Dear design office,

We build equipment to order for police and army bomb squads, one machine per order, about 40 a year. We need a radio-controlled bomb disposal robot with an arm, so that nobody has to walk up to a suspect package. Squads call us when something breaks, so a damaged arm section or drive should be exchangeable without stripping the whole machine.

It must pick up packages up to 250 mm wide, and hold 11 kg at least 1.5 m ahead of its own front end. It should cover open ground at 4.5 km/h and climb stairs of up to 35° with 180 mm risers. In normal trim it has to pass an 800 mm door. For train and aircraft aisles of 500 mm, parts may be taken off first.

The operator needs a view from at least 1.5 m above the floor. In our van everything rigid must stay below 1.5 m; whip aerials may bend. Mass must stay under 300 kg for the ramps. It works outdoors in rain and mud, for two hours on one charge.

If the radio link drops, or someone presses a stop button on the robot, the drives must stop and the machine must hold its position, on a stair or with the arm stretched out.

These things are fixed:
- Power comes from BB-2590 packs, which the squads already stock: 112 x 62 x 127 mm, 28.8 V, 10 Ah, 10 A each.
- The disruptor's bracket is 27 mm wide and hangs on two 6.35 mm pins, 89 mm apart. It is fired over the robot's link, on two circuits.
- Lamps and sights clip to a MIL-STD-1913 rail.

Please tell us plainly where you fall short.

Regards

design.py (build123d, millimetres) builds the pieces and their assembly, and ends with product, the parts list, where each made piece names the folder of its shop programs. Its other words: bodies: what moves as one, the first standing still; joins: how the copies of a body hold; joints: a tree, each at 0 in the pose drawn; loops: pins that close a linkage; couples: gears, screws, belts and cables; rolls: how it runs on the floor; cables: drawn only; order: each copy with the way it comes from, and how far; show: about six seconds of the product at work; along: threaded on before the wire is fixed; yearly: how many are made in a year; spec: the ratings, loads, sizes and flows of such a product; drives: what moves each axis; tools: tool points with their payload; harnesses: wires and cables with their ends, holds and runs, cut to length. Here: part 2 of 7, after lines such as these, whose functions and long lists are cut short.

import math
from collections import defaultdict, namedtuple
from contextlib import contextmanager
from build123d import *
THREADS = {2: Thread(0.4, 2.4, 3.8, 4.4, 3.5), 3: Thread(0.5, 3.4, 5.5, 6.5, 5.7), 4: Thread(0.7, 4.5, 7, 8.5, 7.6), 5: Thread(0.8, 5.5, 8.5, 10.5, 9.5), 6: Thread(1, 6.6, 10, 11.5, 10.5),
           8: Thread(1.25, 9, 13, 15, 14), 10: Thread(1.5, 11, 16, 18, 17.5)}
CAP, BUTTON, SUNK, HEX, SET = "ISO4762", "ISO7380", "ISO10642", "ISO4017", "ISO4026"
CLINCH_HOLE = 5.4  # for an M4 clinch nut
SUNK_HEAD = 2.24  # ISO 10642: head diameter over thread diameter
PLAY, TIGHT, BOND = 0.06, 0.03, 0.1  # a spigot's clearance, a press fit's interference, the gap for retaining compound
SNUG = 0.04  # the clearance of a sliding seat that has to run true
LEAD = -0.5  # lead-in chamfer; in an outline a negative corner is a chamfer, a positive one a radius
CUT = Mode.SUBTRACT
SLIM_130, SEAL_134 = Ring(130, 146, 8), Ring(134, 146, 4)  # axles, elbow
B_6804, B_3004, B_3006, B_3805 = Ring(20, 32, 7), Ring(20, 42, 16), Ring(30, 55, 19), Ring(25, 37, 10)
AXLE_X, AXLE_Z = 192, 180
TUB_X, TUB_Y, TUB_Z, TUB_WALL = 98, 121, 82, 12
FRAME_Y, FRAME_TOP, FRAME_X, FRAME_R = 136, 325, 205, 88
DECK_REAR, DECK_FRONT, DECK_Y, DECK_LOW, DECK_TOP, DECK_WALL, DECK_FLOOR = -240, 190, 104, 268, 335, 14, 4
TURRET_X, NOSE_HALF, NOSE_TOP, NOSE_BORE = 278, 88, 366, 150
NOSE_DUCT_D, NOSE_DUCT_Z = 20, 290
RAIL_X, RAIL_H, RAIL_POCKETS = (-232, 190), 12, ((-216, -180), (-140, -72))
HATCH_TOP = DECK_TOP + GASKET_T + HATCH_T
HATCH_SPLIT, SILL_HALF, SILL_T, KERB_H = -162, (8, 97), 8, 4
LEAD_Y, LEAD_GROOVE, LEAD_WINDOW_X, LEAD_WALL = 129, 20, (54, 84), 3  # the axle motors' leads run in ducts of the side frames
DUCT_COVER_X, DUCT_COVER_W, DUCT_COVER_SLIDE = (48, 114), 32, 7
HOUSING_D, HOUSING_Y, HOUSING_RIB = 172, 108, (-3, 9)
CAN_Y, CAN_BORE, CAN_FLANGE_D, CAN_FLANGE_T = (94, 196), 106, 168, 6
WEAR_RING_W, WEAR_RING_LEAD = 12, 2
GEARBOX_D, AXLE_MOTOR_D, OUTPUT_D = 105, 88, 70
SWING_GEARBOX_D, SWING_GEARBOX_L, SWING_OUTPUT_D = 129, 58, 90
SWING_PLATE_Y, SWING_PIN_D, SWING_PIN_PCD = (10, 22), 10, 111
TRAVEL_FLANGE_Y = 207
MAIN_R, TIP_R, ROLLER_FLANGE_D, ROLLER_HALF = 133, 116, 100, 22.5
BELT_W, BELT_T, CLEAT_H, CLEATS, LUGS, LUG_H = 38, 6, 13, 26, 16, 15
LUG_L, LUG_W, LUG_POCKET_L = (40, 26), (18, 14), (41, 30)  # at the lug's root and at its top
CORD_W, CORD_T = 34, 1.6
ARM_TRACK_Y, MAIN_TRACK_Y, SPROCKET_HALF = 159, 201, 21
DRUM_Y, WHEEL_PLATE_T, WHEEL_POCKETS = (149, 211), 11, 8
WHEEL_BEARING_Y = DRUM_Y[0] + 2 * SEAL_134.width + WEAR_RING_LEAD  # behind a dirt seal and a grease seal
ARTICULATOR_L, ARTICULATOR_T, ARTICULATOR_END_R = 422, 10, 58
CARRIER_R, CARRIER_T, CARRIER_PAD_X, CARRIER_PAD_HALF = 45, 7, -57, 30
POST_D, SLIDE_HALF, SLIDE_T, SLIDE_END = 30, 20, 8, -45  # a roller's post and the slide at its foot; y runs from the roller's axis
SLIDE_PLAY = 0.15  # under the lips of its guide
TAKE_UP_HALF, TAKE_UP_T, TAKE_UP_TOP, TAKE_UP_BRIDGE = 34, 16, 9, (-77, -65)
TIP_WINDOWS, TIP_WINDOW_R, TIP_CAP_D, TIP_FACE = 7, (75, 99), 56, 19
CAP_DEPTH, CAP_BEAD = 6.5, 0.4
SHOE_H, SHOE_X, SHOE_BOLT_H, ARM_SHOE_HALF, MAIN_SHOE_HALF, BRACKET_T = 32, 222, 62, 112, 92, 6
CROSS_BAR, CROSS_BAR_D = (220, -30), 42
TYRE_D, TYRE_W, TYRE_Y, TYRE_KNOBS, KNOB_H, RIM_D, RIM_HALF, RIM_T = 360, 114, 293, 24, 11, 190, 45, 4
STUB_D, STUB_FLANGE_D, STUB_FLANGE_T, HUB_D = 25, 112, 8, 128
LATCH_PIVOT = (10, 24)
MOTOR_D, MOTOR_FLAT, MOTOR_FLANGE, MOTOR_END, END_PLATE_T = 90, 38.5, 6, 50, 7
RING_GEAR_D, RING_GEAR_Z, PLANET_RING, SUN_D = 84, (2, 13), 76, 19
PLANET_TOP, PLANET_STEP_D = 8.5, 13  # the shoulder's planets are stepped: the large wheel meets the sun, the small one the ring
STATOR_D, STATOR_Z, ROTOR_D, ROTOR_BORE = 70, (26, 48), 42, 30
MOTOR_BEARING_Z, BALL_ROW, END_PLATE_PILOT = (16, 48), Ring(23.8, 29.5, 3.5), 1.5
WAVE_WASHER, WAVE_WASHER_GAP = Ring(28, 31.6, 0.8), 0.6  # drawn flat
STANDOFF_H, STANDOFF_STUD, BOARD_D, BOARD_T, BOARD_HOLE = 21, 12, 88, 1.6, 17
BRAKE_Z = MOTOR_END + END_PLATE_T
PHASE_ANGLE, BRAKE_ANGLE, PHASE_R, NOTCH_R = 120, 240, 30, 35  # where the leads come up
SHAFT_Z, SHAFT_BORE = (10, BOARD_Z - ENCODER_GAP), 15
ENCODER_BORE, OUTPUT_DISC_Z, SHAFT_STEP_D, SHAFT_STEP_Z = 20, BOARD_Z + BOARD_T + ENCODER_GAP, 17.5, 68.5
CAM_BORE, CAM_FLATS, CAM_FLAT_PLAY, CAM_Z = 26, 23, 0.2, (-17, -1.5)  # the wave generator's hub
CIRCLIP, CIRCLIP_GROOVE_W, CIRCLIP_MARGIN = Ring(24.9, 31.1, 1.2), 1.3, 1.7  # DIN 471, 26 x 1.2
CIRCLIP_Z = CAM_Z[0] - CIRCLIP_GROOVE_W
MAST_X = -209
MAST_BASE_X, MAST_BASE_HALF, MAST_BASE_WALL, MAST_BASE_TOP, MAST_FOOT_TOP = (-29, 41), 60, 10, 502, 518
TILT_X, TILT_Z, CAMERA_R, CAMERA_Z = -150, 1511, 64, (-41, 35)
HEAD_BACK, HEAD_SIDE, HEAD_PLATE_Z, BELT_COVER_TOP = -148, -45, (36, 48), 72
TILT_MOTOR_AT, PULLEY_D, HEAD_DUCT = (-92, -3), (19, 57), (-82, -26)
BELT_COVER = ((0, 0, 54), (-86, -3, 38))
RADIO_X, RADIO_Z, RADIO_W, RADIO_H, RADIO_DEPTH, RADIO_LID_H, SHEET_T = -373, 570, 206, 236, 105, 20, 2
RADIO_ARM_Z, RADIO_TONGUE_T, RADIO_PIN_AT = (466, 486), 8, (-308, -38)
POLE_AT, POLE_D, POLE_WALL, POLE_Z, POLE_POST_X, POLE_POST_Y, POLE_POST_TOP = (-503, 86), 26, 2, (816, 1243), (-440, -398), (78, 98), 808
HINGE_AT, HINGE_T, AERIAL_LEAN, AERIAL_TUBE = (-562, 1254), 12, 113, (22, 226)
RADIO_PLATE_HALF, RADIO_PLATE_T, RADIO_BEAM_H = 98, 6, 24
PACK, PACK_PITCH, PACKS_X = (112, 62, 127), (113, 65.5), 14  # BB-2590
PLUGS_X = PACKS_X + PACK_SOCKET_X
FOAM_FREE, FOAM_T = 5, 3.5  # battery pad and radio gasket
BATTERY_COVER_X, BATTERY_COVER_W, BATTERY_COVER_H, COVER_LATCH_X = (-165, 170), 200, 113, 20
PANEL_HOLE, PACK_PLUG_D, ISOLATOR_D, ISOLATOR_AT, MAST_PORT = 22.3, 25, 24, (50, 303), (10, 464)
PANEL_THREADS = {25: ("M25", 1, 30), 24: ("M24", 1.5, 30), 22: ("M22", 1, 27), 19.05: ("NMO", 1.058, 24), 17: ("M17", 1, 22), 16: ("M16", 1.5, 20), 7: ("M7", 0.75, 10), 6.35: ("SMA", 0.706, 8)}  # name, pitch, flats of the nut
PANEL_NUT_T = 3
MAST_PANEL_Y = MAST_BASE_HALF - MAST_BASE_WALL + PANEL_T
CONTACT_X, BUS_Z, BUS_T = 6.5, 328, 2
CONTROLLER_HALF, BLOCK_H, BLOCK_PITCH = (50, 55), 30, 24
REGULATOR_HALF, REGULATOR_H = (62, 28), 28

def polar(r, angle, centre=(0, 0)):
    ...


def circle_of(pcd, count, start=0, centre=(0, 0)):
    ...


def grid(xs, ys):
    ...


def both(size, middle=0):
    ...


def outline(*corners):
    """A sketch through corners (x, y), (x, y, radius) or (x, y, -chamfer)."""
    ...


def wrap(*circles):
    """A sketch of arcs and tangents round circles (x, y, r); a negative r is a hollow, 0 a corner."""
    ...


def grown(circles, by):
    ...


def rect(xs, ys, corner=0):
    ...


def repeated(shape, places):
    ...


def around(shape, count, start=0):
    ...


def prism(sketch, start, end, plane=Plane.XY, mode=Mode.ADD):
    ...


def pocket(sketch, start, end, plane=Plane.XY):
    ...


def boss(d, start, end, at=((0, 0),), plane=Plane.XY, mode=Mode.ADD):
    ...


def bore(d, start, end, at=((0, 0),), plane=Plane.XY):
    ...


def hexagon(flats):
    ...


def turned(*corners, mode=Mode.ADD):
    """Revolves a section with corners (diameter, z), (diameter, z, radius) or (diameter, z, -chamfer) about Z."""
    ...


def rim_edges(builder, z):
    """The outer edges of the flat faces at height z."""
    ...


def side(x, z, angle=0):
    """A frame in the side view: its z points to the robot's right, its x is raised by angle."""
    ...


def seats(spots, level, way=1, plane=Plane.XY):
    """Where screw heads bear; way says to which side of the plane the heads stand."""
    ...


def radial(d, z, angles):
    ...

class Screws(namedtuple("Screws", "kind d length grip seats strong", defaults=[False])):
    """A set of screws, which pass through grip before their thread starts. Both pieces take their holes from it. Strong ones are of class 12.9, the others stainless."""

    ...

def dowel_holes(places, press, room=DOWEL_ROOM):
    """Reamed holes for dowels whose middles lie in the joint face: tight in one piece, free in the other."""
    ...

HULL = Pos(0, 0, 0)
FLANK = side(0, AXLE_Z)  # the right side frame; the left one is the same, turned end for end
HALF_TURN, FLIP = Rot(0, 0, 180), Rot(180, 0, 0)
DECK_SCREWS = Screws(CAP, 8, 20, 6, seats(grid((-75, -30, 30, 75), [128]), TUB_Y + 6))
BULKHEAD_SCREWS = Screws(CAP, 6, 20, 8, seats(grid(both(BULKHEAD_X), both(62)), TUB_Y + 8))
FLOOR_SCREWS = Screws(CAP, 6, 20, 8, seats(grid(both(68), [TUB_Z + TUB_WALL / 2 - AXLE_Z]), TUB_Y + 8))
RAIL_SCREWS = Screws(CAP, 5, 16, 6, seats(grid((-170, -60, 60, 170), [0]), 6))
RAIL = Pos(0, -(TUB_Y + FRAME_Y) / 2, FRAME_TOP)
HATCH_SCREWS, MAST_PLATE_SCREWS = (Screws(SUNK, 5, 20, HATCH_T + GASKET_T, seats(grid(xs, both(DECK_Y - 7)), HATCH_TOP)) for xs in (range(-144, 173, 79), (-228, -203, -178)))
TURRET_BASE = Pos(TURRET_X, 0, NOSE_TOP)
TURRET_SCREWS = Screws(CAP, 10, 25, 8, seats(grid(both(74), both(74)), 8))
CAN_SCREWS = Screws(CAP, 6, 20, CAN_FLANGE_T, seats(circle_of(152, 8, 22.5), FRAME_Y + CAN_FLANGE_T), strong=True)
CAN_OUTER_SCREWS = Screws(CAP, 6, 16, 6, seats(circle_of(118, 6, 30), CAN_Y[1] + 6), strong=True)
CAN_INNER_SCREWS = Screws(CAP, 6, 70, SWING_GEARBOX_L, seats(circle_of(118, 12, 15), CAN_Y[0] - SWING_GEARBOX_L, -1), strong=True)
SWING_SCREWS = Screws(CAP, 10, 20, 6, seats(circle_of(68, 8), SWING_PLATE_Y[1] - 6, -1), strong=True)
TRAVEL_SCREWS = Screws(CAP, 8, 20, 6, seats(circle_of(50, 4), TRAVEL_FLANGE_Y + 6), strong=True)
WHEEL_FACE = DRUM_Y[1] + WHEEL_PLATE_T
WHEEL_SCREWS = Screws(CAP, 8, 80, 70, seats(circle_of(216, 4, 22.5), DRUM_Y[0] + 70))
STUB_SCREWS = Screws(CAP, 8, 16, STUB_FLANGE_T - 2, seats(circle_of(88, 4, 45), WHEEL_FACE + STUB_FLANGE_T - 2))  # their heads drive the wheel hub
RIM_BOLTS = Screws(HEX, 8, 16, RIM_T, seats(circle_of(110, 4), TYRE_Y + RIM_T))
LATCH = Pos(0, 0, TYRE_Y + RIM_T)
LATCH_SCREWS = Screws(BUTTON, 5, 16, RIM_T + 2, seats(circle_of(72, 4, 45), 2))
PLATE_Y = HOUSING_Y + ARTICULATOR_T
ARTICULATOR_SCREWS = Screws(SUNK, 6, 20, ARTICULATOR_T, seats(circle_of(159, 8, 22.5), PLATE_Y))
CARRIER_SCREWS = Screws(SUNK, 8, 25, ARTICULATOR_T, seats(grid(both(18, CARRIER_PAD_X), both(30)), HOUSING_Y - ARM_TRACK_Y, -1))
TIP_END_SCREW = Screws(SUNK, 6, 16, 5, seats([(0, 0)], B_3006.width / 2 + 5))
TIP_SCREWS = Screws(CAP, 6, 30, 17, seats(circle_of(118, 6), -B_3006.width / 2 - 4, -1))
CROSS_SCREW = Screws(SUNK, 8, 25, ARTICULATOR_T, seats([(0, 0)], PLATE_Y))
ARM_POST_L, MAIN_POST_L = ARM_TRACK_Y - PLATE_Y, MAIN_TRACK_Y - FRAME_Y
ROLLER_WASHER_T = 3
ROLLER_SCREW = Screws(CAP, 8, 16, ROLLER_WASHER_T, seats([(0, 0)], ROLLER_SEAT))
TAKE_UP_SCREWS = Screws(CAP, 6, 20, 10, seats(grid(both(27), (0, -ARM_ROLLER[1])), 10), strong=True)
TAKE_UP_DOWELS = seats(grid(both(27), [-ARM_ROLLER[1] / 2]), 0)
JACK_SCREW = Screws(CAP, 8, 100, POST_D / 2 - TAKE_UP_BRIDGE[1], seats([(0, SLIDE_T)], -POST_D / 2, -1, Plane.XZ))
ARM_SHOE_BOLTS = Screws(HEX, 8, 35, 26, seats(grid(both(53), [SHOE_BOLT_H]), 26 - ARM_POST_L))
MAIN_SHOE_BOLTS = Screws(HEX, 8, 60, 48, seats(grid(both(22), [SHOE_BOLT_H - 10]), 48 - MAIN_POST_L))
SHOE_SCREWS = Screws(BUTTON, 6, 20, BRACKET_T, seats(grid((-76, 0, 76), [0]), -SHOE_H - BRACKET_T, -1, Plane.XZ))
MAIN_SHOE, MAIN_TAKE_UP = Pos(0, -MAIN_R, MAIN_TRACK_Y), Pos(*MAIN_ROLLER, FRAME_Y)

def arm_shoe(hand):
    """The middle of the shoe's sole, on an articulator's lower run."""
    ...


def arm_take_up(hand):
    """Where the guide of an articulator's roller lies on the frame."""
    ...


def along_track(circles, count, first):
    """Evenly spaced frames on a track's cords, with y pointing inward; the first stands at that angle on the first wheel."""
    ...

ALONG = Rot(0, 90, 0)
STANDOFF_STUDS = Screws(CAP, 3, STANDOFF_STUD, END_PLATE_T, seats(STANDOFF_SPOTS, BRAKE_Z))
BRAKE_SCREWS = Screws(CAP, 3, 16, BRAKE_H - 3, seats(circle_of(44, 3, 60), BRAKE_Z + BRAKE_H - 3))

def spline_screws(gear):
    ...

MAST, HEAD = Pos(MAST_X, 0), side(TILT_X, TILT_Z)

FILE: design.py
TILT_MOTOR_SCREWS = Screws(SUNK, 3, 16, 12, seats(circle_of(26, 4, 45, TILT_MOTOR_AT), HEAD_PLATE_Z[1]))
BELT_COVER_SCREWS = Screws(CAP, 3, 20, 14, seats([*[polar(51.2, a) for a in (-95, -45, 5, 55, 98)], *[polar(35.2, a, BELT_COVER[1]) for a in (110, 180, 255)],
                                                 *[polar(43.2, a, (-43, -1.5)) for a in (103, 261)]], HEAD_PLATE_Z[1] + 14))
CAMERA_LID_SCREWS = Screws(SUNK, 3, 10, 4, seats(circle_of(119, 4, 45), CAMERA_Z[0] - 4, -1))

# Radio box: z runs back from its front wall
RADIO = Plane((RADIO_X, 0, RADIO_Z), (0, -1, 0), (-1, 0, 0)).location
RADIO_LID = Pos(0, 0, RADIO_DEPTH + FOAM_T + SHEET_T) * FLIP
RADIO_TOP, RADIO_LOW = RADIO_Z + RADIO_H / 2, RADIO_Z - RADIO_H / 2
RADIO_ARM_SCREWS = Screws(CAP, 6, 20, 10, seats(grid((-36, 0, 36), [RADIO_ARM_Z[0] - 14]), MAST_X + MAST_BASE_X[0] - 10, -1, Plane.YZ))
TONGUE_SCREWS = Screws(SUNK, 6, 20, RADIO_TONGUE_T, seats(grid([-278], both(28)), RADIO_ARM_Z[1] + RADIO_TONGUE_T))
RADIO_ARM_BLANK = Screws(BUTTON, 4, 5, 0, seats([(-284, sum(RADIO_ARM_Z) / 2)], 54, 1, Plane.XZ))
RADIO_FLOOR, RADIO_ROOF = SHEET_T + RADIO_PLATE_T, RADIO_H / 2 - SHEET_T
RADIO_BOX_SCREWS = Screws(BUTTON, 6, 16, RADIO_FLOOR, seats(grid(both(30), (-64, -48)), RADIO_FLOOR))
RADIO_BEAM_SCREWS = Screws(SUNK, 6, 16, RADIO_PLATE_T, seats(grid((-88, -70, -20, 88), [RADIO_ROOF - RADIO_BEAM_H / 2]), SHEET_T, -1))
RADIO_SCREWS = Screws(BUTTON, 4, 16, RADIO_FLOOR, seats(grid(both(60), (-10, 74)), 0, -1))
RADIO_LID_SCREWS = Screws(BUTTON, 4, 8, SHEET_T + 0.2, [seat for way in both(1) for seat in seats(grid(both(70), [RADIO_DEPTH - 8]), way * (RADIO_H / 2 + SHEET_T + 0.2), way, Plane.XZ)])
POLE_POST_SCREWS = Screws(CAP, 6, 40, SHEET_T + RADIO_BEAM_H, seats(grid((-430, -408), [88]), RADIO_TOP - SHEET_T - RADIO_BEAM_H, -1))
POLE_BRACKET_SCREWS = Screws(BUTTON, 5, 16, 6, seats(grid((-430, -410), [782]), 6 - POLE_POST_Y[0], 1, Plane.XZ))
POLE_FOOT_SCREW = Screws(BUTTON, 4, 35, 30.7, seats([(POLE_AT[0], POLE_Z[0] + 12)], 18 - POLE_AT[1], 1, Plane.XZ))
HINGE = Pos(0, POLE_AT[1] - HINGE_T / 2) * side(*HINGE_AT)
POLE_TOP = HINGE * Pos(POLE_AT[0] - HINGE_AT[0], POLE_Z[1] - HINGE_AT[1], -HINGE_T / 2) * Rot(0, 0, -90) * ALONG
AERIAL = HINGE * Rot(0, 0, AERIAL_LEAN)
AERIAL_FOOT = Pos(AERIAL_TUBE[0], 0, HINGE_T / 2) * ALONG
TANG_SCREWS = Screws(BUTTON, 5, 16, (POLE_D - HINGE_T) / 2, [seat for z in (10, 32) for seat in radial(POLE_D, z, [180])])

# Electrics
PACK_SPOTS = grid([k * PACK_PITCH[0] for k in (-1, 0, 1)], [k * PACK_PITCH[1] for k in (-1, 0, 1)])
PACKS, PLUGS = Pos(PACKS_X, 0, HATCH_TOP), Pos(PLUGS_X, 0, HATCH_TOP)
CONTACT_SCREWS = Screws(BUTTON, 4, 8, BUS_T, seats(grid(both(CONTACT_X), [0]), BUS_Z - HATCH_TOP, -1))
BATTERY_COVER = Pos(sum(BATTERY_COVER_X) / 2, 0, HATCH_TOP + PACK[2] + FOAM_T + SHEET_T) * FLIP
COVER_LATCHES = [Pos(COVER_LATCH_X, 0, DECK_TOP) * turn for turn in (HULL, HALF_TURN)]
KEEPER_SCREWS = Screws(CAP, 4, 16, 6, seats(grid(both(22), [-114]), 6))
COVER_LATCH_STUDS = Screws(BUTTON, 4, 10, 2, seats(grid([0], (44, 79)), BATTERY_COVER_W / 2 + 2, 1, Plane.XZ))
TUB_FLOOR, CONTACTOR, FUSE_BLOCK = (Pos(0, y, TUB_Z + TUB_WALL) for y in (-55, 28, 74))
CONTROLLER_SPOTS = grid(both(CONTROLLER_HALF[0] - 5), both(CONTROLLER_HALF[1] - 5))
CONTROLLER_STUDS = Screws(CAP, 3, 6, 0, seats(CONTROLLER_SPOTS, 0))
CONTROLLER_SCREWS = Screws(CAP, 3, 8, BOARD_T, seats(CONTROLLER_SPOTS, STANDOFF_H + BOARD_T))
FOOT_SCREWS = Screws(CAP, 4, 10, 4, seats(grid(both(29), [0]), 4))
HULL_PLUG, HULL_PLUG_SIZE = Pos(TUB_WALL - TUB_X, -60, DECK_LOW + DECK_FLOOR), (55, 54, 25)  # Anderson SB175
HULL_PLUG_SCREWS = Screws(CAP, 5, 30, HULL_PLUG_SIZE[2], seats(grid([-30], both(14.3)), HULL_PLUG_SIZE[2]))  # set with thread sealant
BLOCK_SCREWS = Screws(CAP, 4, 10, 4, seats(grid(both(69), [0]), 4))
AXLE_DRIVER = Pos(TUB_X - TUB_WALL, 0, AXLE_Z) * Rot(0, -90, 0)
AXLE_DRIVER_SCREWS = Screws(CAP, 4, 10, 4, seats(grid(both(50), both(66)), 4))
REGULATOR = FLANK * Pos(0, 54, TUB_Y) * FLIP
REGULATOR_SCREWS = Screws(CAP, 4, 10, 4, seats(grid(both(REGULATOR_HALF[0] + 7), both(20)), 4))
ISOLATOR = seats([ISOLATOR_AT], DECK_REAR, -1, Plane.YZ)[0]
RADIO_SOCKET, STOP_BUTTON = (MAST * seats([MAST_PORT], way * MAST_PANEL_Y, way, Plane.XZ)[0] for way in (1, -1))


# ---------------------------------------------------------------- Standard parts

def make_screw(kind, d, length):
    size, tip = THREADS[d], ((0, -length), (d, -length, -0.1 * d))
    with BuildPart() as screw:
        if kind == CAP:
            turned(*tip, (d, 0), (size.head, 0), (size.head, d, -0.08 * d), (0, d))
            pocket(hexagon(0.8 * d), 0.45 * d, d)
        elif kind == BUTTON:
            turned(*tip, (d, 0), (size.button, 0), (size.button, 0.15 * d), (d, 0.55 * d), (0, 0.55 * d))
            pocket(hexagon(0.6 * d), 0.2 * d, d)
        elif kind == SUNK:
            turned(*tip, (d, (1 - SUNK_HEAD) * d / 2), (SUNK_HEAD * d, 0), (0, 0))
            pocket(hexagon(0.6 * d), -0.4 * d, 0)
        elif kind == SET:
            turned(*tip, (d, 0), (0, 0))
            pocket(hexagon(0.45 * d), -0.6 * d, 0)
        else:
            turned(*tip, (d, 0), (0, 0))
            prism(hexagon(size.head), 0, 0.66 * d)
    return screw.part


def make_ring(inside, outside, width):
    with BuildPart() as ring:
        turned((inside, 0), (outside, 0), (outside, width), (inside, width))
    return ring.part


def make_inner_ring(size):
    return make_ring(size.bore, size.bore + 0.35 * (size.od - size.bore), size.width)


def make_outer_ring(size):
    return make_ring(size.bore + 0.35 * (size.od - size.bore) + 0.1, size.od, size.width)


def make_lip_seal(size):
    return make_ring(size.bore, size.od + 0.2, size.width)


def make_dowel(d, length):
    with BuildPart() as dowel:
        turned((0, -length / 2), (d, -length / 2, LEAD), (d, length / 2, LEAD), (0, length / 2))
    return dowel.part


def make_panel_nut(d):
    with BuildPart() as nut:
        prism(hexagon(PANEL_THREADS[d][2]), -PANEL_NUT_T, 0)
        bore(d, -PANEL_NUT_T, 0)
    return nut.part


def make_clinch_nut():
    with BuildPart() as nut:
        turned((4, -0.9), (CLINCH_HOLE, -0.9), (CLINCH_HOLE, 0), (7.9, 0), (7.9, 2), (4, 2))
    return nut.part


def make_clinch_stud():
    with BuildPart() as stud:
        turned((0, 0), (4, 0), (4, 10, LEAD), (0, 10))
    return stud.part


def make_nut(d, flats, height):
    with BuildPart() as nut:
        prism(hexagon(flats), 0, height)
        bore(d, 0, height)
    return nut.part


def make_lock_nut(d, flats, height):
    with BuildPart() as nut:
        prism(hexagon(flats), 0, 0.8 * d)
        turned((0, 0.8 * d), (flats - 0.4, 0.8 * d), (flats - 0.4, height, LEAD), (0, height))
        bore(d, 0, height)
    return nut.part


def make_o_ring(inside, cord):
    with BuildPart() as ring:
        Torus((inside + cord) / 2, cord / 2)
    return ring.part


# ---------------------------------------------------------------- Hull

def sill_outline(play=0):
    return rect(both(SILL_HALF[0] + play, HATCH_SPLIT), both(SILL_HALF[1] + play), 4.5)


def make_sill():
    """Bears the gasket under the seam between hatch and mast plate."""
    with BuildPart() as sill:
        prism(sill_outline(), DECK_TOP - SILL_T, DECK_TOP)
    return sill.part


def make_deck():
    """The hull's backbone: a tray under the batteries, open to the tub, with the turret's pedestal as its nose."""
    nose = TURRET_X + NOSE_HALF
    edge = [(DECK_REAR, -DECK_Y, 6), (-TUB_X + 11, -DECK_Y, 11), (-TUB_X + 11, -TUB_Y), (TUB_X - 11, -TUB_Y), (TUB_X - 11, -DECK_Y, 11),
            (DECK_FRONT, -DECK_Y, 3), (DECK_FRONT, -NOSE_HALF, 11), (nose, -NOSE_HALF, 6)]
    with BuildPart() as deck:
        prism(outline(*edge, *[(x, -y, *r) for x, y, *r in reversed(edge)]), DECK_LOW, DECK_TOP)
        prism(rect((DECK_FRONT, nose), both(NOSE_HALF), 6), DECK_TOP, NOSE_TOP)
        pocket(rect((DECK_REAR + 6, DECK_FRONT - DECK_WALL), both(DECK_Y - DECK_WALL), 12), DECK_LOW + DECK_FLOOR, DECK_TOP)
        pocket(rect(both(TUB_X - TUB_WALL), both(DECK_Y - DECK_WALL - 4), 12), DECK_LOW, DECK_TOP)
        bore(NOSE_BORE, DECK_LOW + DECK_FLOOR, NOSE_TOP, [(TURRET_X, 0)])
        bore(NOSE_DUCT_D, DECK_FRONT - DECK_WALL - 1, nose, [(0, NOSE_DUCT_Z)], Plane.YZ)
        for flank in (FLANK, HALF_TURN * FLANK):
            DECK_SCREWS.moved(flank).tap()
        pocket(sill_outline(0.2), DECK_TOP - SILL_T, DECK_TOP)
        HATCH_SCREWS.tap()
        MAST_PLATE_SCREWS.tap()
        for latch in COVER_LATCHES:
            KEEPER_SCREWS.moved(latch).tap()
        TURRET_SCREWS.moved(TURRET_BASE).tap()
        HULL_PLUG_SCREWS.moved(HULL_PLUG).tap(DECK_FLOOR)
        bore(ISOLATOR_D + 0.4, DECK_REAR, DECK_REAR + 7, [ISOLATOR_AT], Plane.YZ)
    return deck.part


def make_side_frame():
    """Its two ducts open outward, so that a can goes in with its leads hanging out, and reach the tub only by a window inside the bulkheads."""
    top, low = FRAME_TOP - AXLE_Z, TUB_Z - AXLE_Z - 2
    with BuildPart() as frame:
        prism(wrap((AXLE_X, 0, FRAME_R), (FRAME_X - 10, top - 10, 10), (10 - FRAME_X, top - 10, 10), (-AXLE_X, 0, FRAME_R), (-TUB_X, low, 0), (TUB_X, low, 0)), TUB_Y, FRAME_Y)
        bore(SEAL_134.bore + PLAY, TUB_Y, FRAME_Y, grid(both(AXLE_X), [0]))
        pocket(around(rect((LEAD_WINDOW_X[0], AXLE_X - 55), both(LEAD_GROOVE / 2), 7), 2), TUB_Y + LEAD_WALL, FRAME_Y)
        pocket(around(rect(LEAD_WINDOW_X, both(LEAD_GROOVE / 2), 7), 2), TUB_Y, FRAME_Y)
        pocket(around(rect((DUCT_COVER_X[0] - DUCT_COVER_SLIDE - 0.2, DUCT_COVER_X[1] + 0.2), both(DUCT_COVER_W / 2 + 0.2), 4.5), 2), FRAME_Y - SHEET_T - BOND, FRAME_Y)
        for x in both(AXLE_X):
            CAN_SCREWS.moved(Pos(x, 0)).tap(FRAME_Y - TUB_Y)
        for screws in (DECK_SCREWS, BULKHEAD_SCREWS, FLOOR_SCREWS):
            screws.clear(10)
        TAKE_UP_SCREWS.moved(MAIN_TAKE_UP).tap(FRAME_Y - TUB_Y)
        dowel_holes([MAIN_TAKE_UP * place for place in TAKE_UP_DOWELS], press=False)
        MAIN_SHOE_BOLTS.moved(MAIN_SHOE).tap(FRAME_Y - TUB_Y)
        RAIL_SCREWS.moved(FLANK.inverse() * RAIL).tap()
        REGULATOR_SCREWS.moved(FLANK.inverse() * REGULATOR).tap()
    return frame.part


def make_duct_cover():
    """Bedded in sealant, flush in the side frame, and slid under the can's flange."""
    with BuildPart() as cover:
        prism(rect(DUCT_COVER_X, both(DUCT_COVER_W / 2), 4.5), 0, SHEET_T)
    return cover.part


def make_bulkhead():
    with BuildPart() as bulkhead:
        prism(rect(both(TUB_Y), (TUB_Z + TUB_WALL, DECK_LOW)), TUB_X - TUB_WALL, TUB_X, Plane.YZ)
        for flank in (FLANK, HALF_TURN * FLANK):
            BULKHEAD_SCREWS.moved(flank).tap()
        AXLE_DRIVER_SCREWS.moved(AXLE_DRIVER).tap()
    return bulkhead.part


def make_floor():
    with BuildPart() as floor:
        prism(rect(both(TUB_X), both(TUB_Y)), TUB_Z, TUB_Z + TUB_WALL)
        for flank in (FLANK, HALF_TURN * FLANK):
            FLOOR_SCREWS.moved(flank).tap()
        for screws, place in ((CONTROLLER_STUDS, TUB_FLOOR), (FOOT_SCREWS, CONTACTOR), (BLOCK_SCREWS, FUSE_BLOCK)):
            screws.moved(place).tap()
    return floor.part


def make_deck_rail():
    with BuildPart() as rail:
        prism(rect(RAIL_X, both((FRAME_Y - TUB_Y) / 2), 3), 0, RAIL_H)
        chamfer(rim_edges(rail, RAIL_H), 1.5)
        for xs in RAIL_POCKETS:
            pocket(rect(xs, both(4.5), 3.2), RAIL_H - 3, RAIL_H)
        RAIL_SCREWS.clear(RAIL_H)
    return rail.part


# ---------------------------------------------------------------- Axles

def make_axle_housing():
    """Turns on the two cans and carries a pair of articulator frames; the swing pins engage its rib."""
    seat = CAN_Y[0]
    with BuildPart() as housing:
        turned((HOUSING_D, -HOUSING_Y, LEAD), (HOUSING_D, HOUSING_Y, LEAD), (SLIM_130.seat, HOUSING_Y, LEAD), (SLIM_130.seat, seat), (141, seat), (141, HOUSING_RIB[1]),
               (90, HOUSING_RIB[1]), (90, HOUSING_RIB[0]), (141, HOUSING_RIB[0]), (141, -seat), (SLIM_130.seat, -seat), (SLIM_130.seat, -HOUSING_Y, LEAD))
        bore(SWING_PIN_D + 0.1, *HOUSING_RIB, circle_of(SWING_PIN_PCD, 4, 45))
        ARTICULATOR_SCREWS.tap()
        ARTICULATOR_SCREWS.moved(FLIP).tap()
    return housing.part


def make_axle_can():
    """A fixed hollow shaft: a gearmotor lies inside, the axle housing and a track wheel turn outside. A wear ring stands against each of its two shoulders."""
    inner, outer = CAN_Y
    seat, land, flange = SLIM_130.journal, SEAL_134.bore, FRAME_Y + CAN_FLANGE_T
    housing, wheel = inner + SLIM_130.width + WEAR_RING_W, WHEEL_BEARING_Y - WEAR_RING_W
    with BuildPart() as can:
        turned((CAN_BORE, inner, LEAD), (seat, inner, LEAD), (seat, housing), (land, housing, LEAD), (land, FRAME_Y), (CAN_FLANGE_D, FRAME_Y),
               (CAN_FLANGE_D, flange, LEAD), (land, flange), (land, wheel, LEAD), (seat, wheel), (seat, outer, LEAD), (CAN_BORE, outer, LEAD))
        bore(14, -land / 2, -CAN_BORE / 2 + 2, [(0, LEAD_Y - 0.3)], Plane.YZ)
        CAN_SCREWS.clear()
        CAN_OUTER_SCREWS.tap()
        CAN_INNER_SCREWS.tap()
    return can.part


def make_wear_ring(stock=0):
    """The lips' track, 48 HRC and plunge ground; they ride up its 20 degree cone. stock: what turning leaves on the diameter."""
    inside, land = SLIM_130.journal + PLAY, SEAL_134.bore
    with BuildPart() as ring:
        turned((inside, 0), (land - 1.5, 0), (land + stock, WEAR_RING_LEAD * (1 + stock / 1.5)), (land + stock, WEAR_RING_W), (inside, WEAR_RING_W))
    return ring.part


def make_can_lid():
    end = CAN_Y[1]
    with BuildPart() as lid:
        turned((0, end - 2), (CAN_BORE - PLAY, end - 2, LEAD), (CAN_BORE - PLAY, end), (SEAL_134.bore, end), (SEAL_134.bore, end + 6, LEAD), (0, end + 6))
        CAN_OUTER_SCREWS.clear()
    return lid.part


def make_travel_case():
    end = CAN_Y[1]
    with BuildPart() as case:
        turned((0, 14), (80, 14, -2), (80, 50), (AXLE_MOTOR_D, 50, -1), (AXLE_MOTOR_D, 140), (GEARBOX_D, 140, -2), (GEARBOX_D, end - 4), (CAN_BORE - PLAY, end - 4),
               (CAN_BORE - PLAY, end), (SEAL_134.bore, end), (SEAL_134.bore, end + 6), (OUTPUT_D + 0.1, end + 6), (OUTPUT_D + 0.1, 185), (0, 185))
        CAN_OUTER_SCREWS.clear()
    return case.part


def make_travel_output():
    with BuildPart() as flange:
        boss(OUTPUT_D, 185.1, TRAVEL_FLANGE_Y)
        TRAVEL_SCREWS.tap()
    return flange.part


def make_swing_case():
    end = CAN_Y[0]
    face, lip, collar = end - SWING_GEARBOX_L, SWING_OUTPUT_D + 0.1, SWING_OUTPUT_D + 8.1
    with BuildPart() as case:
        turned((0, 44), (collar, 44), (collar, 35.9), (lip, 35.9), (lip, 28), (GEARBOX_D, 28, -2), (GEARBOX_D, face), (SWING_GEARBOX_D, face), (SWING_GEARBOX_D, end), (CAN_BORE - PLAY, end),
               (CAN_BORE - PLAY, end + 4), (GEARBOX_D, end + 4), (GEARBOX_D, 116, -2), (AXLE_MOTOR_D, 116), (AXLE_MOTOR_D, 168, -1), (70, 168), (70, 191, -2), (0, 191))
        CAN_INNER_SCREWS.clear()
    return case.part


def make_swing_output():
    with BuildPart() as flange:
        boss(SWING_OUTPUT_D, SWING_PLATE_Y[1], 36)
        boss(SWING_OUTPUT_D + 8, 36, 43.9)
        SWING_SCREWS.tap()
    return flange.part


def make_swing_plate():
    face, back = SWING_PLATE_Y
    with BuildPart() as plate:
        turned((0, face + 3), (15.1, face + 3), (15.1, face), (129, face, LEAD), (129, back + 2, LEAD), (SWING_OUTPUT_D + PLAY, back + 2, LEAD), (SWING_OUTPUT_D + PLAY, back), (0, back))
        bore(SWING_PIN_D - TIGHT, face, back + 2, circle_of(SWING_PIN_PCD, 4, 45))
        SWING_SCREWS.clear(6)
    return plate.part


def lug_pockets(r, floor, corner, count):
    """In a rim of radius r; their flanks follow a lug's as it rolls in and out."""
    mouth, throat = (length / 2 for length in LUG_POCKET_L)
    flank = [(floor, -throat, corner), (r - LUG_H, -throat), (r, -mouth), (r + 4, -mouth)]
    return around(outline(*flank, *[(x, -y, *rest) for x, y, *rest in reversed(flank)]), count)

def make_track_drum():
    """The core of a track wheel, with a row of lug pockets for each of its two tracks."""
    inner, outer = DRUM_Y
    seats_end = WHEEL_BEARING_Y + SLIM_130.width, CAN_Y[1] - SLIM_130.width
    pockets = lug_pockets(MAIN_R, 90, 9, WHEEL_POCKETS)
    with BuildPart() as drum:
        turned((SLIM_130.seat, inner, LEAD), (2 * MAIN_R, inner), (2 * MAIN_R, outer), (SLIM_130.od + 1, outer, LEAD), (SLIM_130.od + 1, CAN_Y[1] + 1), (SLIM_130.seat, CAN_Y[1]),
               (SLIM_130.seat, seats_end[1]), (141, seats_end[1]), (141, seats_end[0]), (SLIM_130.seat, seats_end[0]))
        pocket(pockets, inner, inner + 20)
        pocket(pockets, outer - 20, outer)
        bore(40, inner + 6, outer, circle_of(210, 4, 67.5))  # saves weight
        WHEEL_SCREWS.clear()
    return drum.part


def make_track_wheel_ring():
    with BuildPart() as ring:
        turned((186, DRUM_Y[0] - WHEEL_PLATE_T, LEAD), (2 * MAIN_R, DRUM_Y[0] - WHEEL_PLATE_T, -1), (2 * MAIN_R, DRUM_Y[0]), (186, DRUM_Y[0], LEAD))
        WHEEL_SCREWS.tap(WHEEL_PLATE_T)
    return ring.part


def make_track_wheel_plate():
    pilot = SLIM_130.od + 1 - PLAY
    with BuildPart() as plate:
        turned((0, TRAVEL_FLANGE_Y), (102, TRAVEL_FLANGE_Y, LEAD), (102, DRUM_Y[1] - 2), (pilot, DRUM_Y[1] - 2, LEAD), (pilot, DRUM_Y[1]), (2 * MAIN_R, DRUM_Y[1]),
               (2 * MAIN_R, WHEEL_FACE, -1), (STUB_FLANGE_D, WHEEL_FACE, LEAD), (STUB_FLANGE_D, WHEEL_FACE - 2), (0, WHEEL_FACE - 2))
        pocket(around(outline((94, -11, 4.5), (117, -15, 4.5), (117, 15, 4.5), (94, 11, 4.5)), WHEEL_POCKETS), DRUM_Y[1], WHEEL_FACE)
        WHEEL_SCREWS.clear(3)
        TRAVEL_SCREWS.clear(9)
        STUB_SCREWS.tap(WHEEL_FACE - TRAVEL_FLANGE_Y)
    return plate.part


# ---------------------------------------------------------------- Articulators and tracks

def make_articulator_frame():
    """Holes on both sides of its axis let one plate serve all four corners."""
    with BuildPart() as frame:
        prism(wrap((0, 0, FRAME_R), (ARTICULATOR_L + CARRIER_PAD_X, 0, ARTICULATOR_END_R)), HOUSING_Y, PLATE_Y)
        bore(SEAL_134.bore + 1, HOUSING_Y, PLATE_Y)  # a narrow gap keeps grit off the seal behind it
        ARTICULATOR_SCREWS.clear()
        CARRIER_SCREWS.moved(Pos(ARTICULATOR_L, 0, ARM_TRACK_Y)).clear()
        bore(B_3006.bore, HOUSING_Y, PLATE_Y, [(ARTICULATOR_L + CARRIER_PAD_X, 0)])
        for hand in both(1):
            TAKE_UP_SCREWS.moved(arm_take_up(hand)).tap(ARTICULATOR_T)
            dowel_holes([arm_take_up(hand) * place for place in TAKE_UP_DOWELS], press=False)
            ARM_SHOE_BOLTS.moved(arm_shoe(hand)).tap(ARTICULATOR_T)
            CROSS_SCREW.moved(Pos(CROSS_BAR[0], hand * CROSS_BAR[1])).clear()
    return frame.part


def make_cross_bar():
    with BuildPart() as tie:
        turned((0, -HOUSING_Y), (CROSS_BAR_D, -HOUSING_Y, LEAD), (CROSS_BAR_D, HOUSING_Y, LEAD), (0, HOUSING_Y))
        CROSS_SCREW.tap()
        CROSS_SCREW.moved(FLIP).tap()
    return tie.part


def make_tip_carrier():
    """Cranked outward from the frame, so that a raised articulator passes the shoulder's cap."""
    foot, face, half, pilot = -ARM_POST_L, -SPROCKET_HALF, B_3006.width / 2, B_3006.bore - PLAY
    back, front = both(CARRIER_PAD_HALF, CARRIER_PAD_X)
    with BuildPart() as carrier:
        prism(wrap((0, 0, CARRIER_R), (back + 10, CARRIER_R - 10, 10), (back + 10, 10 - CARRIER_R, 10)), foot, face)
        pocket(rect((front, CARRIER_R + 1), both(CARRIER_R + 1)), foot, face - CARRIER_T)
        boss(pilot, foot - 8, foot, [(CARRIER_PAD_X, 0)])
        chamfer(rim_edges(carrier, foot - 8), 1)
        turned((0, face), (37, face), (37, -half), (B_3006.journal, -half), (B_3006.journal, half, -1), (0, half))
        CARRIER_SCREWS.tap(face - foot)
        TIP_END_SCREW.tap()
    return carrier.part


def make_tip_washer():
    with BuildPart() as washer:
        boss(37, B_3006.width / 2, B_3006.width / 2 + TIP_END_SCREW.grip)
        TIP_END_SCREW.clear()
    return washer.part


def tip_disc(*hub):
    """The rim and the face of a tip sprocket, with the windows by which dirt leaves the lug pockets."""
    near, far = TIP_WINDOW_R
    turned((2 * TIP_R, hub[-1][1]), (2 * TIP_R, SPROCKET_HALF, -1), (2 * TIP_R - 16, SPROCKET_HALF), (2 * TIP_R - 20, TIP_FACE), *hub)
    pocket(around(outline((near, -11, 3.5), (far, -15, 3.5), (far, 15, 3.5), (near, 11, 3.5)), TIP_WINDOWS), 0, SPROCKET_HALF)


def make_tip_sprocket():
    half, near = B_3006.width / 2, TIP_WINDOW_R[0]
    with BuildPart() as sprocket:
        tip_disc((TIP_CAP_D, TIP_FACE, LEAD), (TIP_CAP_D, TIP_FACE - CAP_DEPTH), (49, TIP_FACE - CAP_DEPTH), (49, half), (B_3006.seat, half), (B_3006.seat, -half, LEAD))
        pocket(lug_pockets(TIP_R, near - 4, 6.5, TIP_WINDOWS), -half, half)
        bore(38, -half, half, circle_of(176, TIP_WINDOWS, 180 / TIP_WINDOWS))  # saves weight
        cap_groove(TIP_CAP_D, TIP_FACE - CAP_DEPTH)
        TIP_SCREWS.clear()
        TIP_SCREWS.tap(TIP_FACE)
    return sprocket.part


def make_tip_plate():
    with BuildPart() as plate:
        tip_disc((49, TIP_FACE, LEAD), (49, B_3006.width / 2))
        TIP_SCREWS.moved(FLIP).clear(8)
    return plate.part


def make_hub_cap(d):
    """The bead on its skirt snaps into a groove of the bore."""
    top = CAP_DEPTH + 1
    with BuildPart() as cap:
        turned((0, top - 2), (d - 2.5, top - 2), (d - 2.5, 0), (d - 0.3, 0), (d + 2 * CAP_BEAD, 1.1), (d + 2 * CAP_BEAD, 1.7), (d - 0.1, 1.7), (d - 0.1, top, -0.8), (0, top))
    return cap.part


def cap_groove(d, foot):
    bore(d + 2 * CAP_BEAD + 0.2, foot, foot + 1.8)


def make_roller(r):
    gap, half = BELT_W / 2 + 1, B_3004.width / 2
    with BuildPart() as roller:
        turned((36, -ROLLER_HALF, LEAD), (ROLLER_FLANGE_D, -ROLLER_HALF, LEAD), (ROLLER_FLANGE_D, -gap), (2 * r, -gap), (2 * r, gap), (ROLLER_FLANGE_D, gap),
               (ROLLER_FLANGE_D, ROLLER_HALF, LEAD), (B_3004.seat, ROLLER_HALF, LEAD), (B_3004.seat, -half), (36, -half))
        cap_groove(B_3004.od, ROLLER_HALF - CAP_DEPTH)
    return roller.part


def make_roller_post(length):
    """In one piece with its slide, whose flanges lead the roller's moment into the lips of the take-up guide."""
    half, r = B_3004.width / 2, POST_D / 2
    with BuildPart() as post:
        prism(rect(both(SLIDE_HALF - PLAY / 2), (SLIDE_END, r)), 0, SLIDE_T - SLIDE_PLAY)
        prism(rect(both(r + 0.5), (SLIDE_END, r)), 0, TAKE_UP_T)
        turned((0, TAKE_UP_T), (POST_D - 1, TAKE_UP_T), (POST_D - 1, length - half - 3), (26, length - half - 3), (26, length - half), (B_3004.journal, length - half),
               (B_3004.journal, length + half, -1), (0, length + half))
        JACK_SCREW.clear()
        ROLLER_SCREW.moved(Pos(0, 0, length)).tap()
    return post.part


def make_take_up_guide():
    """Screwed and dowelled to the frame. The jack screw in its bridge draws the slide against the track's pull, 10 each way, and a nut locks it."""
    half, (low, bridge) = TAKE_UP_HALF, TAKE_UP_BRIDGE
    with BuildPart() as guide:
        prism(outline((-half, low, -10), (half, low, -10), (half, TAKE_UP_TOP, 3), (-half, TAKE_UP_TOP, 3)), 0, TAKE_UP_T)
        pocket(rect(both(SLIDE_HALF), (bridge, POST_D), 4.5), 0, SLIDE_T)
        pocket(rect(both(POST_D / 2 + 0.7), (bridge, POST_D), 4.5), 0, TAKE_UP_T)
        TAKE_UP_SCREWS.clear(6)
        dowel_holes(TAKE_UP_DOWELS, press=True)
        JACK_SCREW.tap(bridge - low)
    return guide.part


def make_roller_washer():
    with BuildPart() as washer:
        boss(26, 0, ROLLER_WASHER_T)
        bore(THREADS[8].clear, 0, ROLLER_WASHER_T)
    return washer.part


def make_shoe(half):
    """Bears the track's lower run; the lugs pass in its groove."""
    with BuildPart() as shoe:
        prism(outline((-half - 20, 0, 3), (half + 20, 0, 3), (half + 20, 10), (half, SHOE_H), (-half, SHOE_H), (-half - 20, 10)), *both(SPROCKET_HALF - 1))
        pocket(rect(both(half + 20), (0, LUG_H + 1)), *both(LUG_W[0] / 2 + 2))
        SHOE_SCREWS.tap(SHOE_H - LUG_H)
    return shoe.part


def make_shoe_bracket(half, reach, bolts, web, holes=((0, 11),)):
    top = bolts.seats[0].position.Y + 16
    with BuildPart() as bracket:
        prism(rect(both(half), (SHOE_H, SHOE_H + BRACKET_T)), 1 - SPROCKET_HALF, SPROCKET_HALF)
        prism(outline((-web, SHOE_H), (web, SHOE_H), (web, top - 26), (web - 20, top, 8), (20 - web, top, 8), (-web, top - 26)), -reach, bolts.grip - reach)
        for x, d in holes:
            bore(d, -reach, bolts.grip - reach, [(x, top - 20)])
        bolts.clear()
        SHOE_SCREWS.clear()
    return bracket.part


def make_track_cords(circles):
    """The tension member, which lies on the track's pitch line."""
    with BuildPart() as ply:
        prism(wrap(*grown(circles, (BELT_T + CORD_T) / 2)), *both(CORD_W / 2))
        pocket(wrap(*grown(circles, (BELT_T - CORD_T) / 2)), *both(CORD_W / 2))
    return ply.part


def make_lugs(circles, first):
    """They taper both ways, and their roots reach down to the cords wherever the track bends."""
    (root, top), crown, foot = (length / 2 for length in LUG_L), BELT_T / 2 + LUG_H, BELT_T / 2 - LUG_H
    wide, narrow = (width / 2 for width in LUG_W)
    with BuildPart() as lug:
        prism(outline((top - 2 * root, foot), (2 * root - top, foot), (top, crown, 4), (-top, crown, 4)), -wide, wide)
        prism(outline((foot, -wide), (BELT_T, -wide), (crown, -narrow), (crown, narrow), (BELT_T, wide), (foot, wide)), *both(2 * root), Plane.YZ, Mode.INTERSECT)
    with BuildPart() as lugs:
        with Locations(*along_track(circles, LUGS, first)):
            add(lug.part)
        prism(wrap(*grown(circles, BELT_T / 2)), *both(BELT_W / 2), mode=Mode.INTERSECT)
    return lugs.part


def make_track(circles, first_cleat, first_lug):
    cords, lugs = make_track_cords(circles), make_lugs(circles, first_lug)
    cleat = outline((-17, 0), (-13, -BELT_T / 2 - CLEAT_H, 1.5), (13, -BELT_T / 2 - CLEAT_H, 1.5), (17, 0))
    nose = rect(both(1), (CORD_T / 2 - 0.2, BELT_T))  # the mould's ribs, on which the cords lie
    with BuildPart() as track:
        with BuildSketch():
            add(wrap(*grown(circles, BELT_T)))
            add(wrap(*circles), mode=CUT)
            add(repeated(nose, along_track(circles, 2 * LUGS, first_lug)[1::2]), mode=CUT)
            add(repeated(cleat, along_track(circles, CLEATS, first_cleat)))
        extrude(amount=BELT_W / 2, both=True)
        add(lugs)
        add(cords, mode=CUT)
    return track.part


# ---------------------------------------------------------------- Wheels

def make_stub_axle():
    back, face, groove = WHEEL_FACE - 2, WHEEL_FACE - 2 + STUB_FLANGE_T, TYRE_Y + RIM_T + 2
    with BuildPart() as stub:
        turned((0, back + 2), (68, back + 2), (68, back), (STUB_FLANGE_D - PLAY, back, LEAD), (STUB_FLANGE_D - PLAY, face, LEAD), (STUB_D - PLAY, face, 1), (STUB_D - PLAY, groove),
               (19, groove), (19, groove + 8), (STUB_D - PLAY, groove + 8), (STUB_D - PLAY, groove + 14, -2), (0, groove + 14))
        STUB_SCREWS._replace(grip=STUB_FLANGE_T).clear()
    return stub.part


def make_wheel_hub():
    back = WHEEL_FACE - 2 + STUB_FLANGE_T
    with BuildPart() as hub:
        turned((STUB_D, back, -1.5), (STUB_FLANGE_D, back, LEAD), (STUB_FLANGE_D, back + 10), (56, back + 10), (56, TYRE_Y - 13), (HUB_D, TYRE_Y - 13), (HUB_D, TYRE_Y, LEAD),
               (40 - PLAY, TYRE_Y), (40 - PLAY, TYRE_Y + RIM_T - 0.5, LEAD), (STUB_D, TYRE_Y + RIM_T - 0.5))
        STUB_SCREWS.drill(THREADS[8].head + 0.2, 10, 10)
        RIM_BOLTS.tap(13)
        LATCH_SCREWS.moved(LATCH).tap(13)
    return hub.part


def make_rim():
    seat, well = RIM_D - 26, RIM_D - 50
    with BuildPart() as rim:
        turned((40, 0), (well, 0, 4), (seat - 5, 14 - RIM_HALF), (seat - 5, 4 - RIM_HALF, 4), (RIM_D - 4, -RIM_HALF), (RIM_D, -RIM_HALF), (RIM_D, 3 - RIM_HALF), (seat, 7 - RIM_HALF),
               (seat, RIM_HALF - 7), (RIM_D, RIM_HALF - 3), (RIM_D, RIM_HALF), (RIM_D - 4, RIM_HALF), (seat - 5, RIM_HALF - 4, 4), (seat - 5, RIM_HALF - 14), (well, RIM_T, 4), (40, RIM_T))
        RIM_BOLTS.moved(Pos(0, 0, -TYRE_Y)).clear()
        LATCH_SCREWS.moved(Pos(0, 0, RIM_T)).clear()
        bore(8, 0, RIM_T, [polar(60, 225)])
    return rim.part


def make_valve():
    with BuildPart() as valve:
        turned((0, 0), (8, 0), (8, RIM_T), (12, RIM_T), (8, 16), (8, 20), (10, 20), (10, 30, 2), (0, 30))
    return valve.part


def make_tyre():
    seat, crown, half, r = RIM_D - 26, TYRE_D - 2 * KNOB_H, TYRE_W / 2, TYRE_D / 2
    shoulder = outline((r - 44, half - 8), (r - 22, 24), (r - 3, 24), (r - 15, half - 7), (r - 40, half))
    block = outline((r - 14, -13), (r, -11), (r, 11), (r - 14, 13))
    with BuildPart() as knobs:
        prism(shoulder, -11, 11, Plane.XZ)
        prism(Rot(0, 0, 180 / TYRE_KNOBS) * block, 2, 19)
    with BuildPart() as tyre:
        turned((seat, 7 - RIM_HALF), (RIM_D, 3 - RIM_HALF), (RIM_D + 30, -half, 24), (crown, 1 - half, 42), (crown, half - 1, 42), (RIM_D + 30, half, 24), (RIM_D, RIM_HALF - 3), (seat, RIM_HALF - 7))
        with Locations(*[Rot(0, 0, k * 180 / TYRE_KNOBS) * Rot(180 * (k % 2), 0, 0) for k in range(2 * TYRE_KNOBS)]):
            add(knobs.part)
    return tyre.part


def make_latch_base():
    x, z = LATCH_PIVOT
    with BuildPart() as base:
        prism(rect(both(32), both(32), 7), 0, 2)
        pocket(rect((-40, 13), both(13), 6), 0, 2)
        for y in both(7.1):
            prism(outline((14, 2), (32, 2), (x + 8, z + 5, 5), (x - 5, z + 5, 4), (x - 5, z - 5, 4), (14, z - 6)), y - 1, y + 1, Plane.XZ)
        boss(5, -9, 9, [LATCH_PIVOT], Plane.XZ)
        LATCH_SCREWS.clear()
    return base.part


def make_latch_lever():
    """Its toe stands in the stub axle's groove, in line with the pivot, so that a side load can't open it; lifting the handle frees the wheel."""
    with BuildPart() as lever:
        prism(outline((10, 6), (20, 6, 3), (25, 20), (40, 27), (38, 32), (5, 30, 4), (5, 19, 4), (14, 18), (14, 9.6), (10, 9.6)), -6, 6, Plane.XZ)
        bore(5.1, -6, 6, [LATCH_PIVOT], Plane.XZ)
    return lever.part


def make_latch_grip():
    with BuildPart() as grip:
        prism(outline((40.8, 25), (74, 44, 4), (70, 52, 4), (37.2, 34)), -10, 10, Plane.XZ)
    return grip.part


# ---------------------------------------------------------------- Arm drives

def motor_flat(start, end):
    """The bus passes the motor along this flat."""
    pocket(rect((MOTOR_FLAT, MOTOR_D), both(MOTOR_D / 2)), start, end)


def make_motor_housing(gear):
    seat = MOTOR_BEARING_Z[0]
    with BuildPart() as housing:
        turned((RING_GEAR_D, 0, LEAD), (gear.od - PLAY, 0, LEAD), (gear.od - PLAY, MOTOR_FLANGE), (MOTOR_D, MOTOR_FLANGE), (MOTOR_D, MOTOR_END, LEAD), (STATOR_D, MOTOR_END, LEAD),
               (STATOR_D, STATOR_Z[0]), (STATOR_D - 4, STATOR_Z[0]), (STATOR_D - 4, seat + B_6804.width), (B_6804.od + 0.02, seat + B_6804.width, LEAD), (B_6804.od + 0.02, seat), (29, seat),
               (29, seat - 2), (PLANET_RING, seat - 2), (PLANET_RING, RING_GEAR_Z[1]), (RING_GEAR_D, RING_GEAR_Z[1]))
        motor_flat(RING_GEAR_Z[1] + 4, MOTOR_END)
        spline_screws(gear).clear()
        STANDOFF_STUDS.tap()
    return housing.part


def make_motor_bearing(seat, gap):
    """One of its two rings."""
    land, crown, (low, high) = BALL_ROW.bore + 2 * gap, BALL_ROW.od + 2 * gap, both(BALL_ROW.width / 2 + gap, B_6804.width / 2)
    with BuildPart() as ring:
        turned((seat, 0), (land, 0), (land, low), (crown, low), (crown, high), (land, high), (land, B_6804.width), (seat, B_6804.width))
    return ring.part


def make_motor_end_plate():
    """The rear bearing floats in it, and a wave washer loads it toward the front one."""
    seat, floor, slide = MOTOR_END - END_PLATE_PILOT, MOTOR_BEARING_Z[1] + B_6804.width + WAVE_WASHER_GAP, B_6804.od + 0.02
    with BuildPart() as plate:
        turned((slide, seat, LEAD), (STATOR_D - PLAY, seat, LEAD), (STATOR_D - PLAY, MOTOR_END), (MOTOR_D, MOTOR_END), (MOTOR_D, BRAKE_Z, LEAD), (29, BRAKE_Z),
               (29, floor), (slide, floor))
        motor_flat(seat, BRAKE_Z)
        bore(6.5, seat, BRAKE_Z, [polar(PHASE_R, PHASE_ANGLE)])
        STANDOFF_STUDS.clear()
        BRAKE_SCREWS.tap(BRAKE_Z - seat)
    return plate.part


def make_motor_shaft():
    front, rear, seat = MOTOR_BEARING_Z[0] + B_6804.width, MOTOR_BEARING_Z[1], B_6804.journal
    with BuildPart() as shaft:
        turned((SHAFT_BORE, SHAFT_Z[0]), (seat, SHAFT_Z[0], LEAD), (seat, front), (23.5, front), (23.5, front + 2), (33, front + 2), (33, STATOR_Z[0] + 1), (ROTOR_BORE - 0.04, STATOR_Z[0] + 1),
               (ROTOR_BORE - 0.04, rear - 1, LEAD), (23.5, rear - 1), (23.5, rear), (seat, rear), (seat, SHAFT_STEP_Z), (SHAFT_STEP_D - SNUG, SHAFT_STEP_Z),
               (SHAFT_STEP_D - SNUG, SHAFT_Z[1], LEAD), (SHAFT_BORE, SHAFT_Z[1]))
        for start, end in ((SHAFT_Z[0], MOTOR_BEARING_Z[0] - 0.5), (BRAKE_Z + 1, SHAFT_Z[1])):
            pocket(around(rect((9, 12), both(8)), 2), start, end)  # flats for sun gear and brake disc
    return shaft.part


def flatted(d, flats):
    with BuildSketch() as sketch:
        Circle(d / 2)
        Rectangle(flats, d, mode=Mode.INTERSECT)
    return sketch.sketch


def make_sun_gear():
    with BuildPart() as sun:
        turned((SHAFT_BORE, 2.5), (SUN_D, 2.5), (SUN_D, SHAFT_Z[0] - 1), (24, SHAFT_Z[0] - 1), (24, MOTOR_BEARING_Z[0] - 0.5), (SHAFT_BORE, MOTOR_BEARING_Z[0] - 0.5))
        pocket(flatted(B_6804.bore + PLAY, 18 + PLAY), SHAFT_Z[0], MOTOR_BEARING_Z[0])
    return sun.part


def make_ring_gear(stepped=False):
    """Its race holds the carrier, and with it the wave generator, against their end thrust."""
    low, high = RING_GEAR_Z
    with BuildPart() as ring:
        turned((PLANET_RING - 3.8, -1.5), (RING_GEAR_D - 3, -1.5), (RING_GEAR_D - 3, 0), (RING_GEAR_D + 0.08, 0), (RING_GEAR_D + 0.08, high), (PLANET_RING, high), (PLANET_RING, 0), (PLANET_RING - 3.8, 0))
        bore(PLANET_RING + 2.1, -0.05, low + 0.05)
        if stepped:
            boss(RING_GEAR_D, PLANET_TOP + 0.5, high)
            bore((PLANET_RING + SUN_D) / 2 + PLANET_STEP_D, PLANET_TOP, high)
    return ring.part


def make_planet_carrier(stepped=False):
    """The wave generator slides onto its shaft by hand, so that no press loads the carrier's bearing. Two greased flats drive it, and a circlip takes its thrust."""
    planets, end, land = circle_of((PLANET_RING + SUN_D) / 2, 3), CIRCLIP_Z - CIRCLIP_MARGIN, CAM_BORE - SNUG
    with BuildPart() as carrier:
        turned((0, end), (land, end, LEAD), (land, CIRCLIP_Z), (CIRCLIP.bore, CIRCLIP_Z), (CIRCLIP.bore, CAM_Z[0]), (land, CAM_Z[0]), (land, CAM_Z[1]), (0, CAM_Z[1]))
        prism(flatted(CAM_BORE, CAM_FLATS - CAM_FLAT_PLAY), end, CAM_Z[1], mode=Mode.INTERSECT)
        boss(PLANET_RING - 4, CAM_Z[1], 0)
        boss(PLANET_RING + 2, 0, RING_GEAR_Z[0])
        boss((PLANET_RING - SUN_D) / 2 - 0.2, 2, PLANET_TOP, planets)
        if stepped:
            boss(PLANET_STEP_D - 0.2, PLANET_TOP, RING_GEAR_Z[1], planets)
        bore(SHAFT_BORE, end, 2)
    return carrier.part


def make_wave_generator(gear):
    low, high = CAM_Z
    with BuildPart() as cam:
        turned((0, low), (gear.cup - 2.1, low, -1), (gear.cup - 2.1, -2), (gear.cup - 24, -2), (gear.cup - 24, -6), (36, -6), (36, high), (0, high))
        pocket(flatted(CAM_BORE, CAM_FLATS), low, high)
    return cam.part


def make_circlip():
    eyes = [polar(CIRCLIP.bore / 2 + 2.3, angle) for angle in both(11, 90)]
    with BuildPart() as circlip:
        boss(CIRCLIP.od, 0, CIRCLIP.width)
        pocket(outline((0, 0), *[polar(CIRCLIP.od, angle) for angle in both(11, 90)]), 0, CIRCLIP.width)
        bore(CIRCLIP.bore, 0, CIRCLIP.width)
        boss(4.4, 0, CIRCLIP.width, eyes)
        bore(2, 0, CIRCLIP.width, eyes)
    return circlip.part
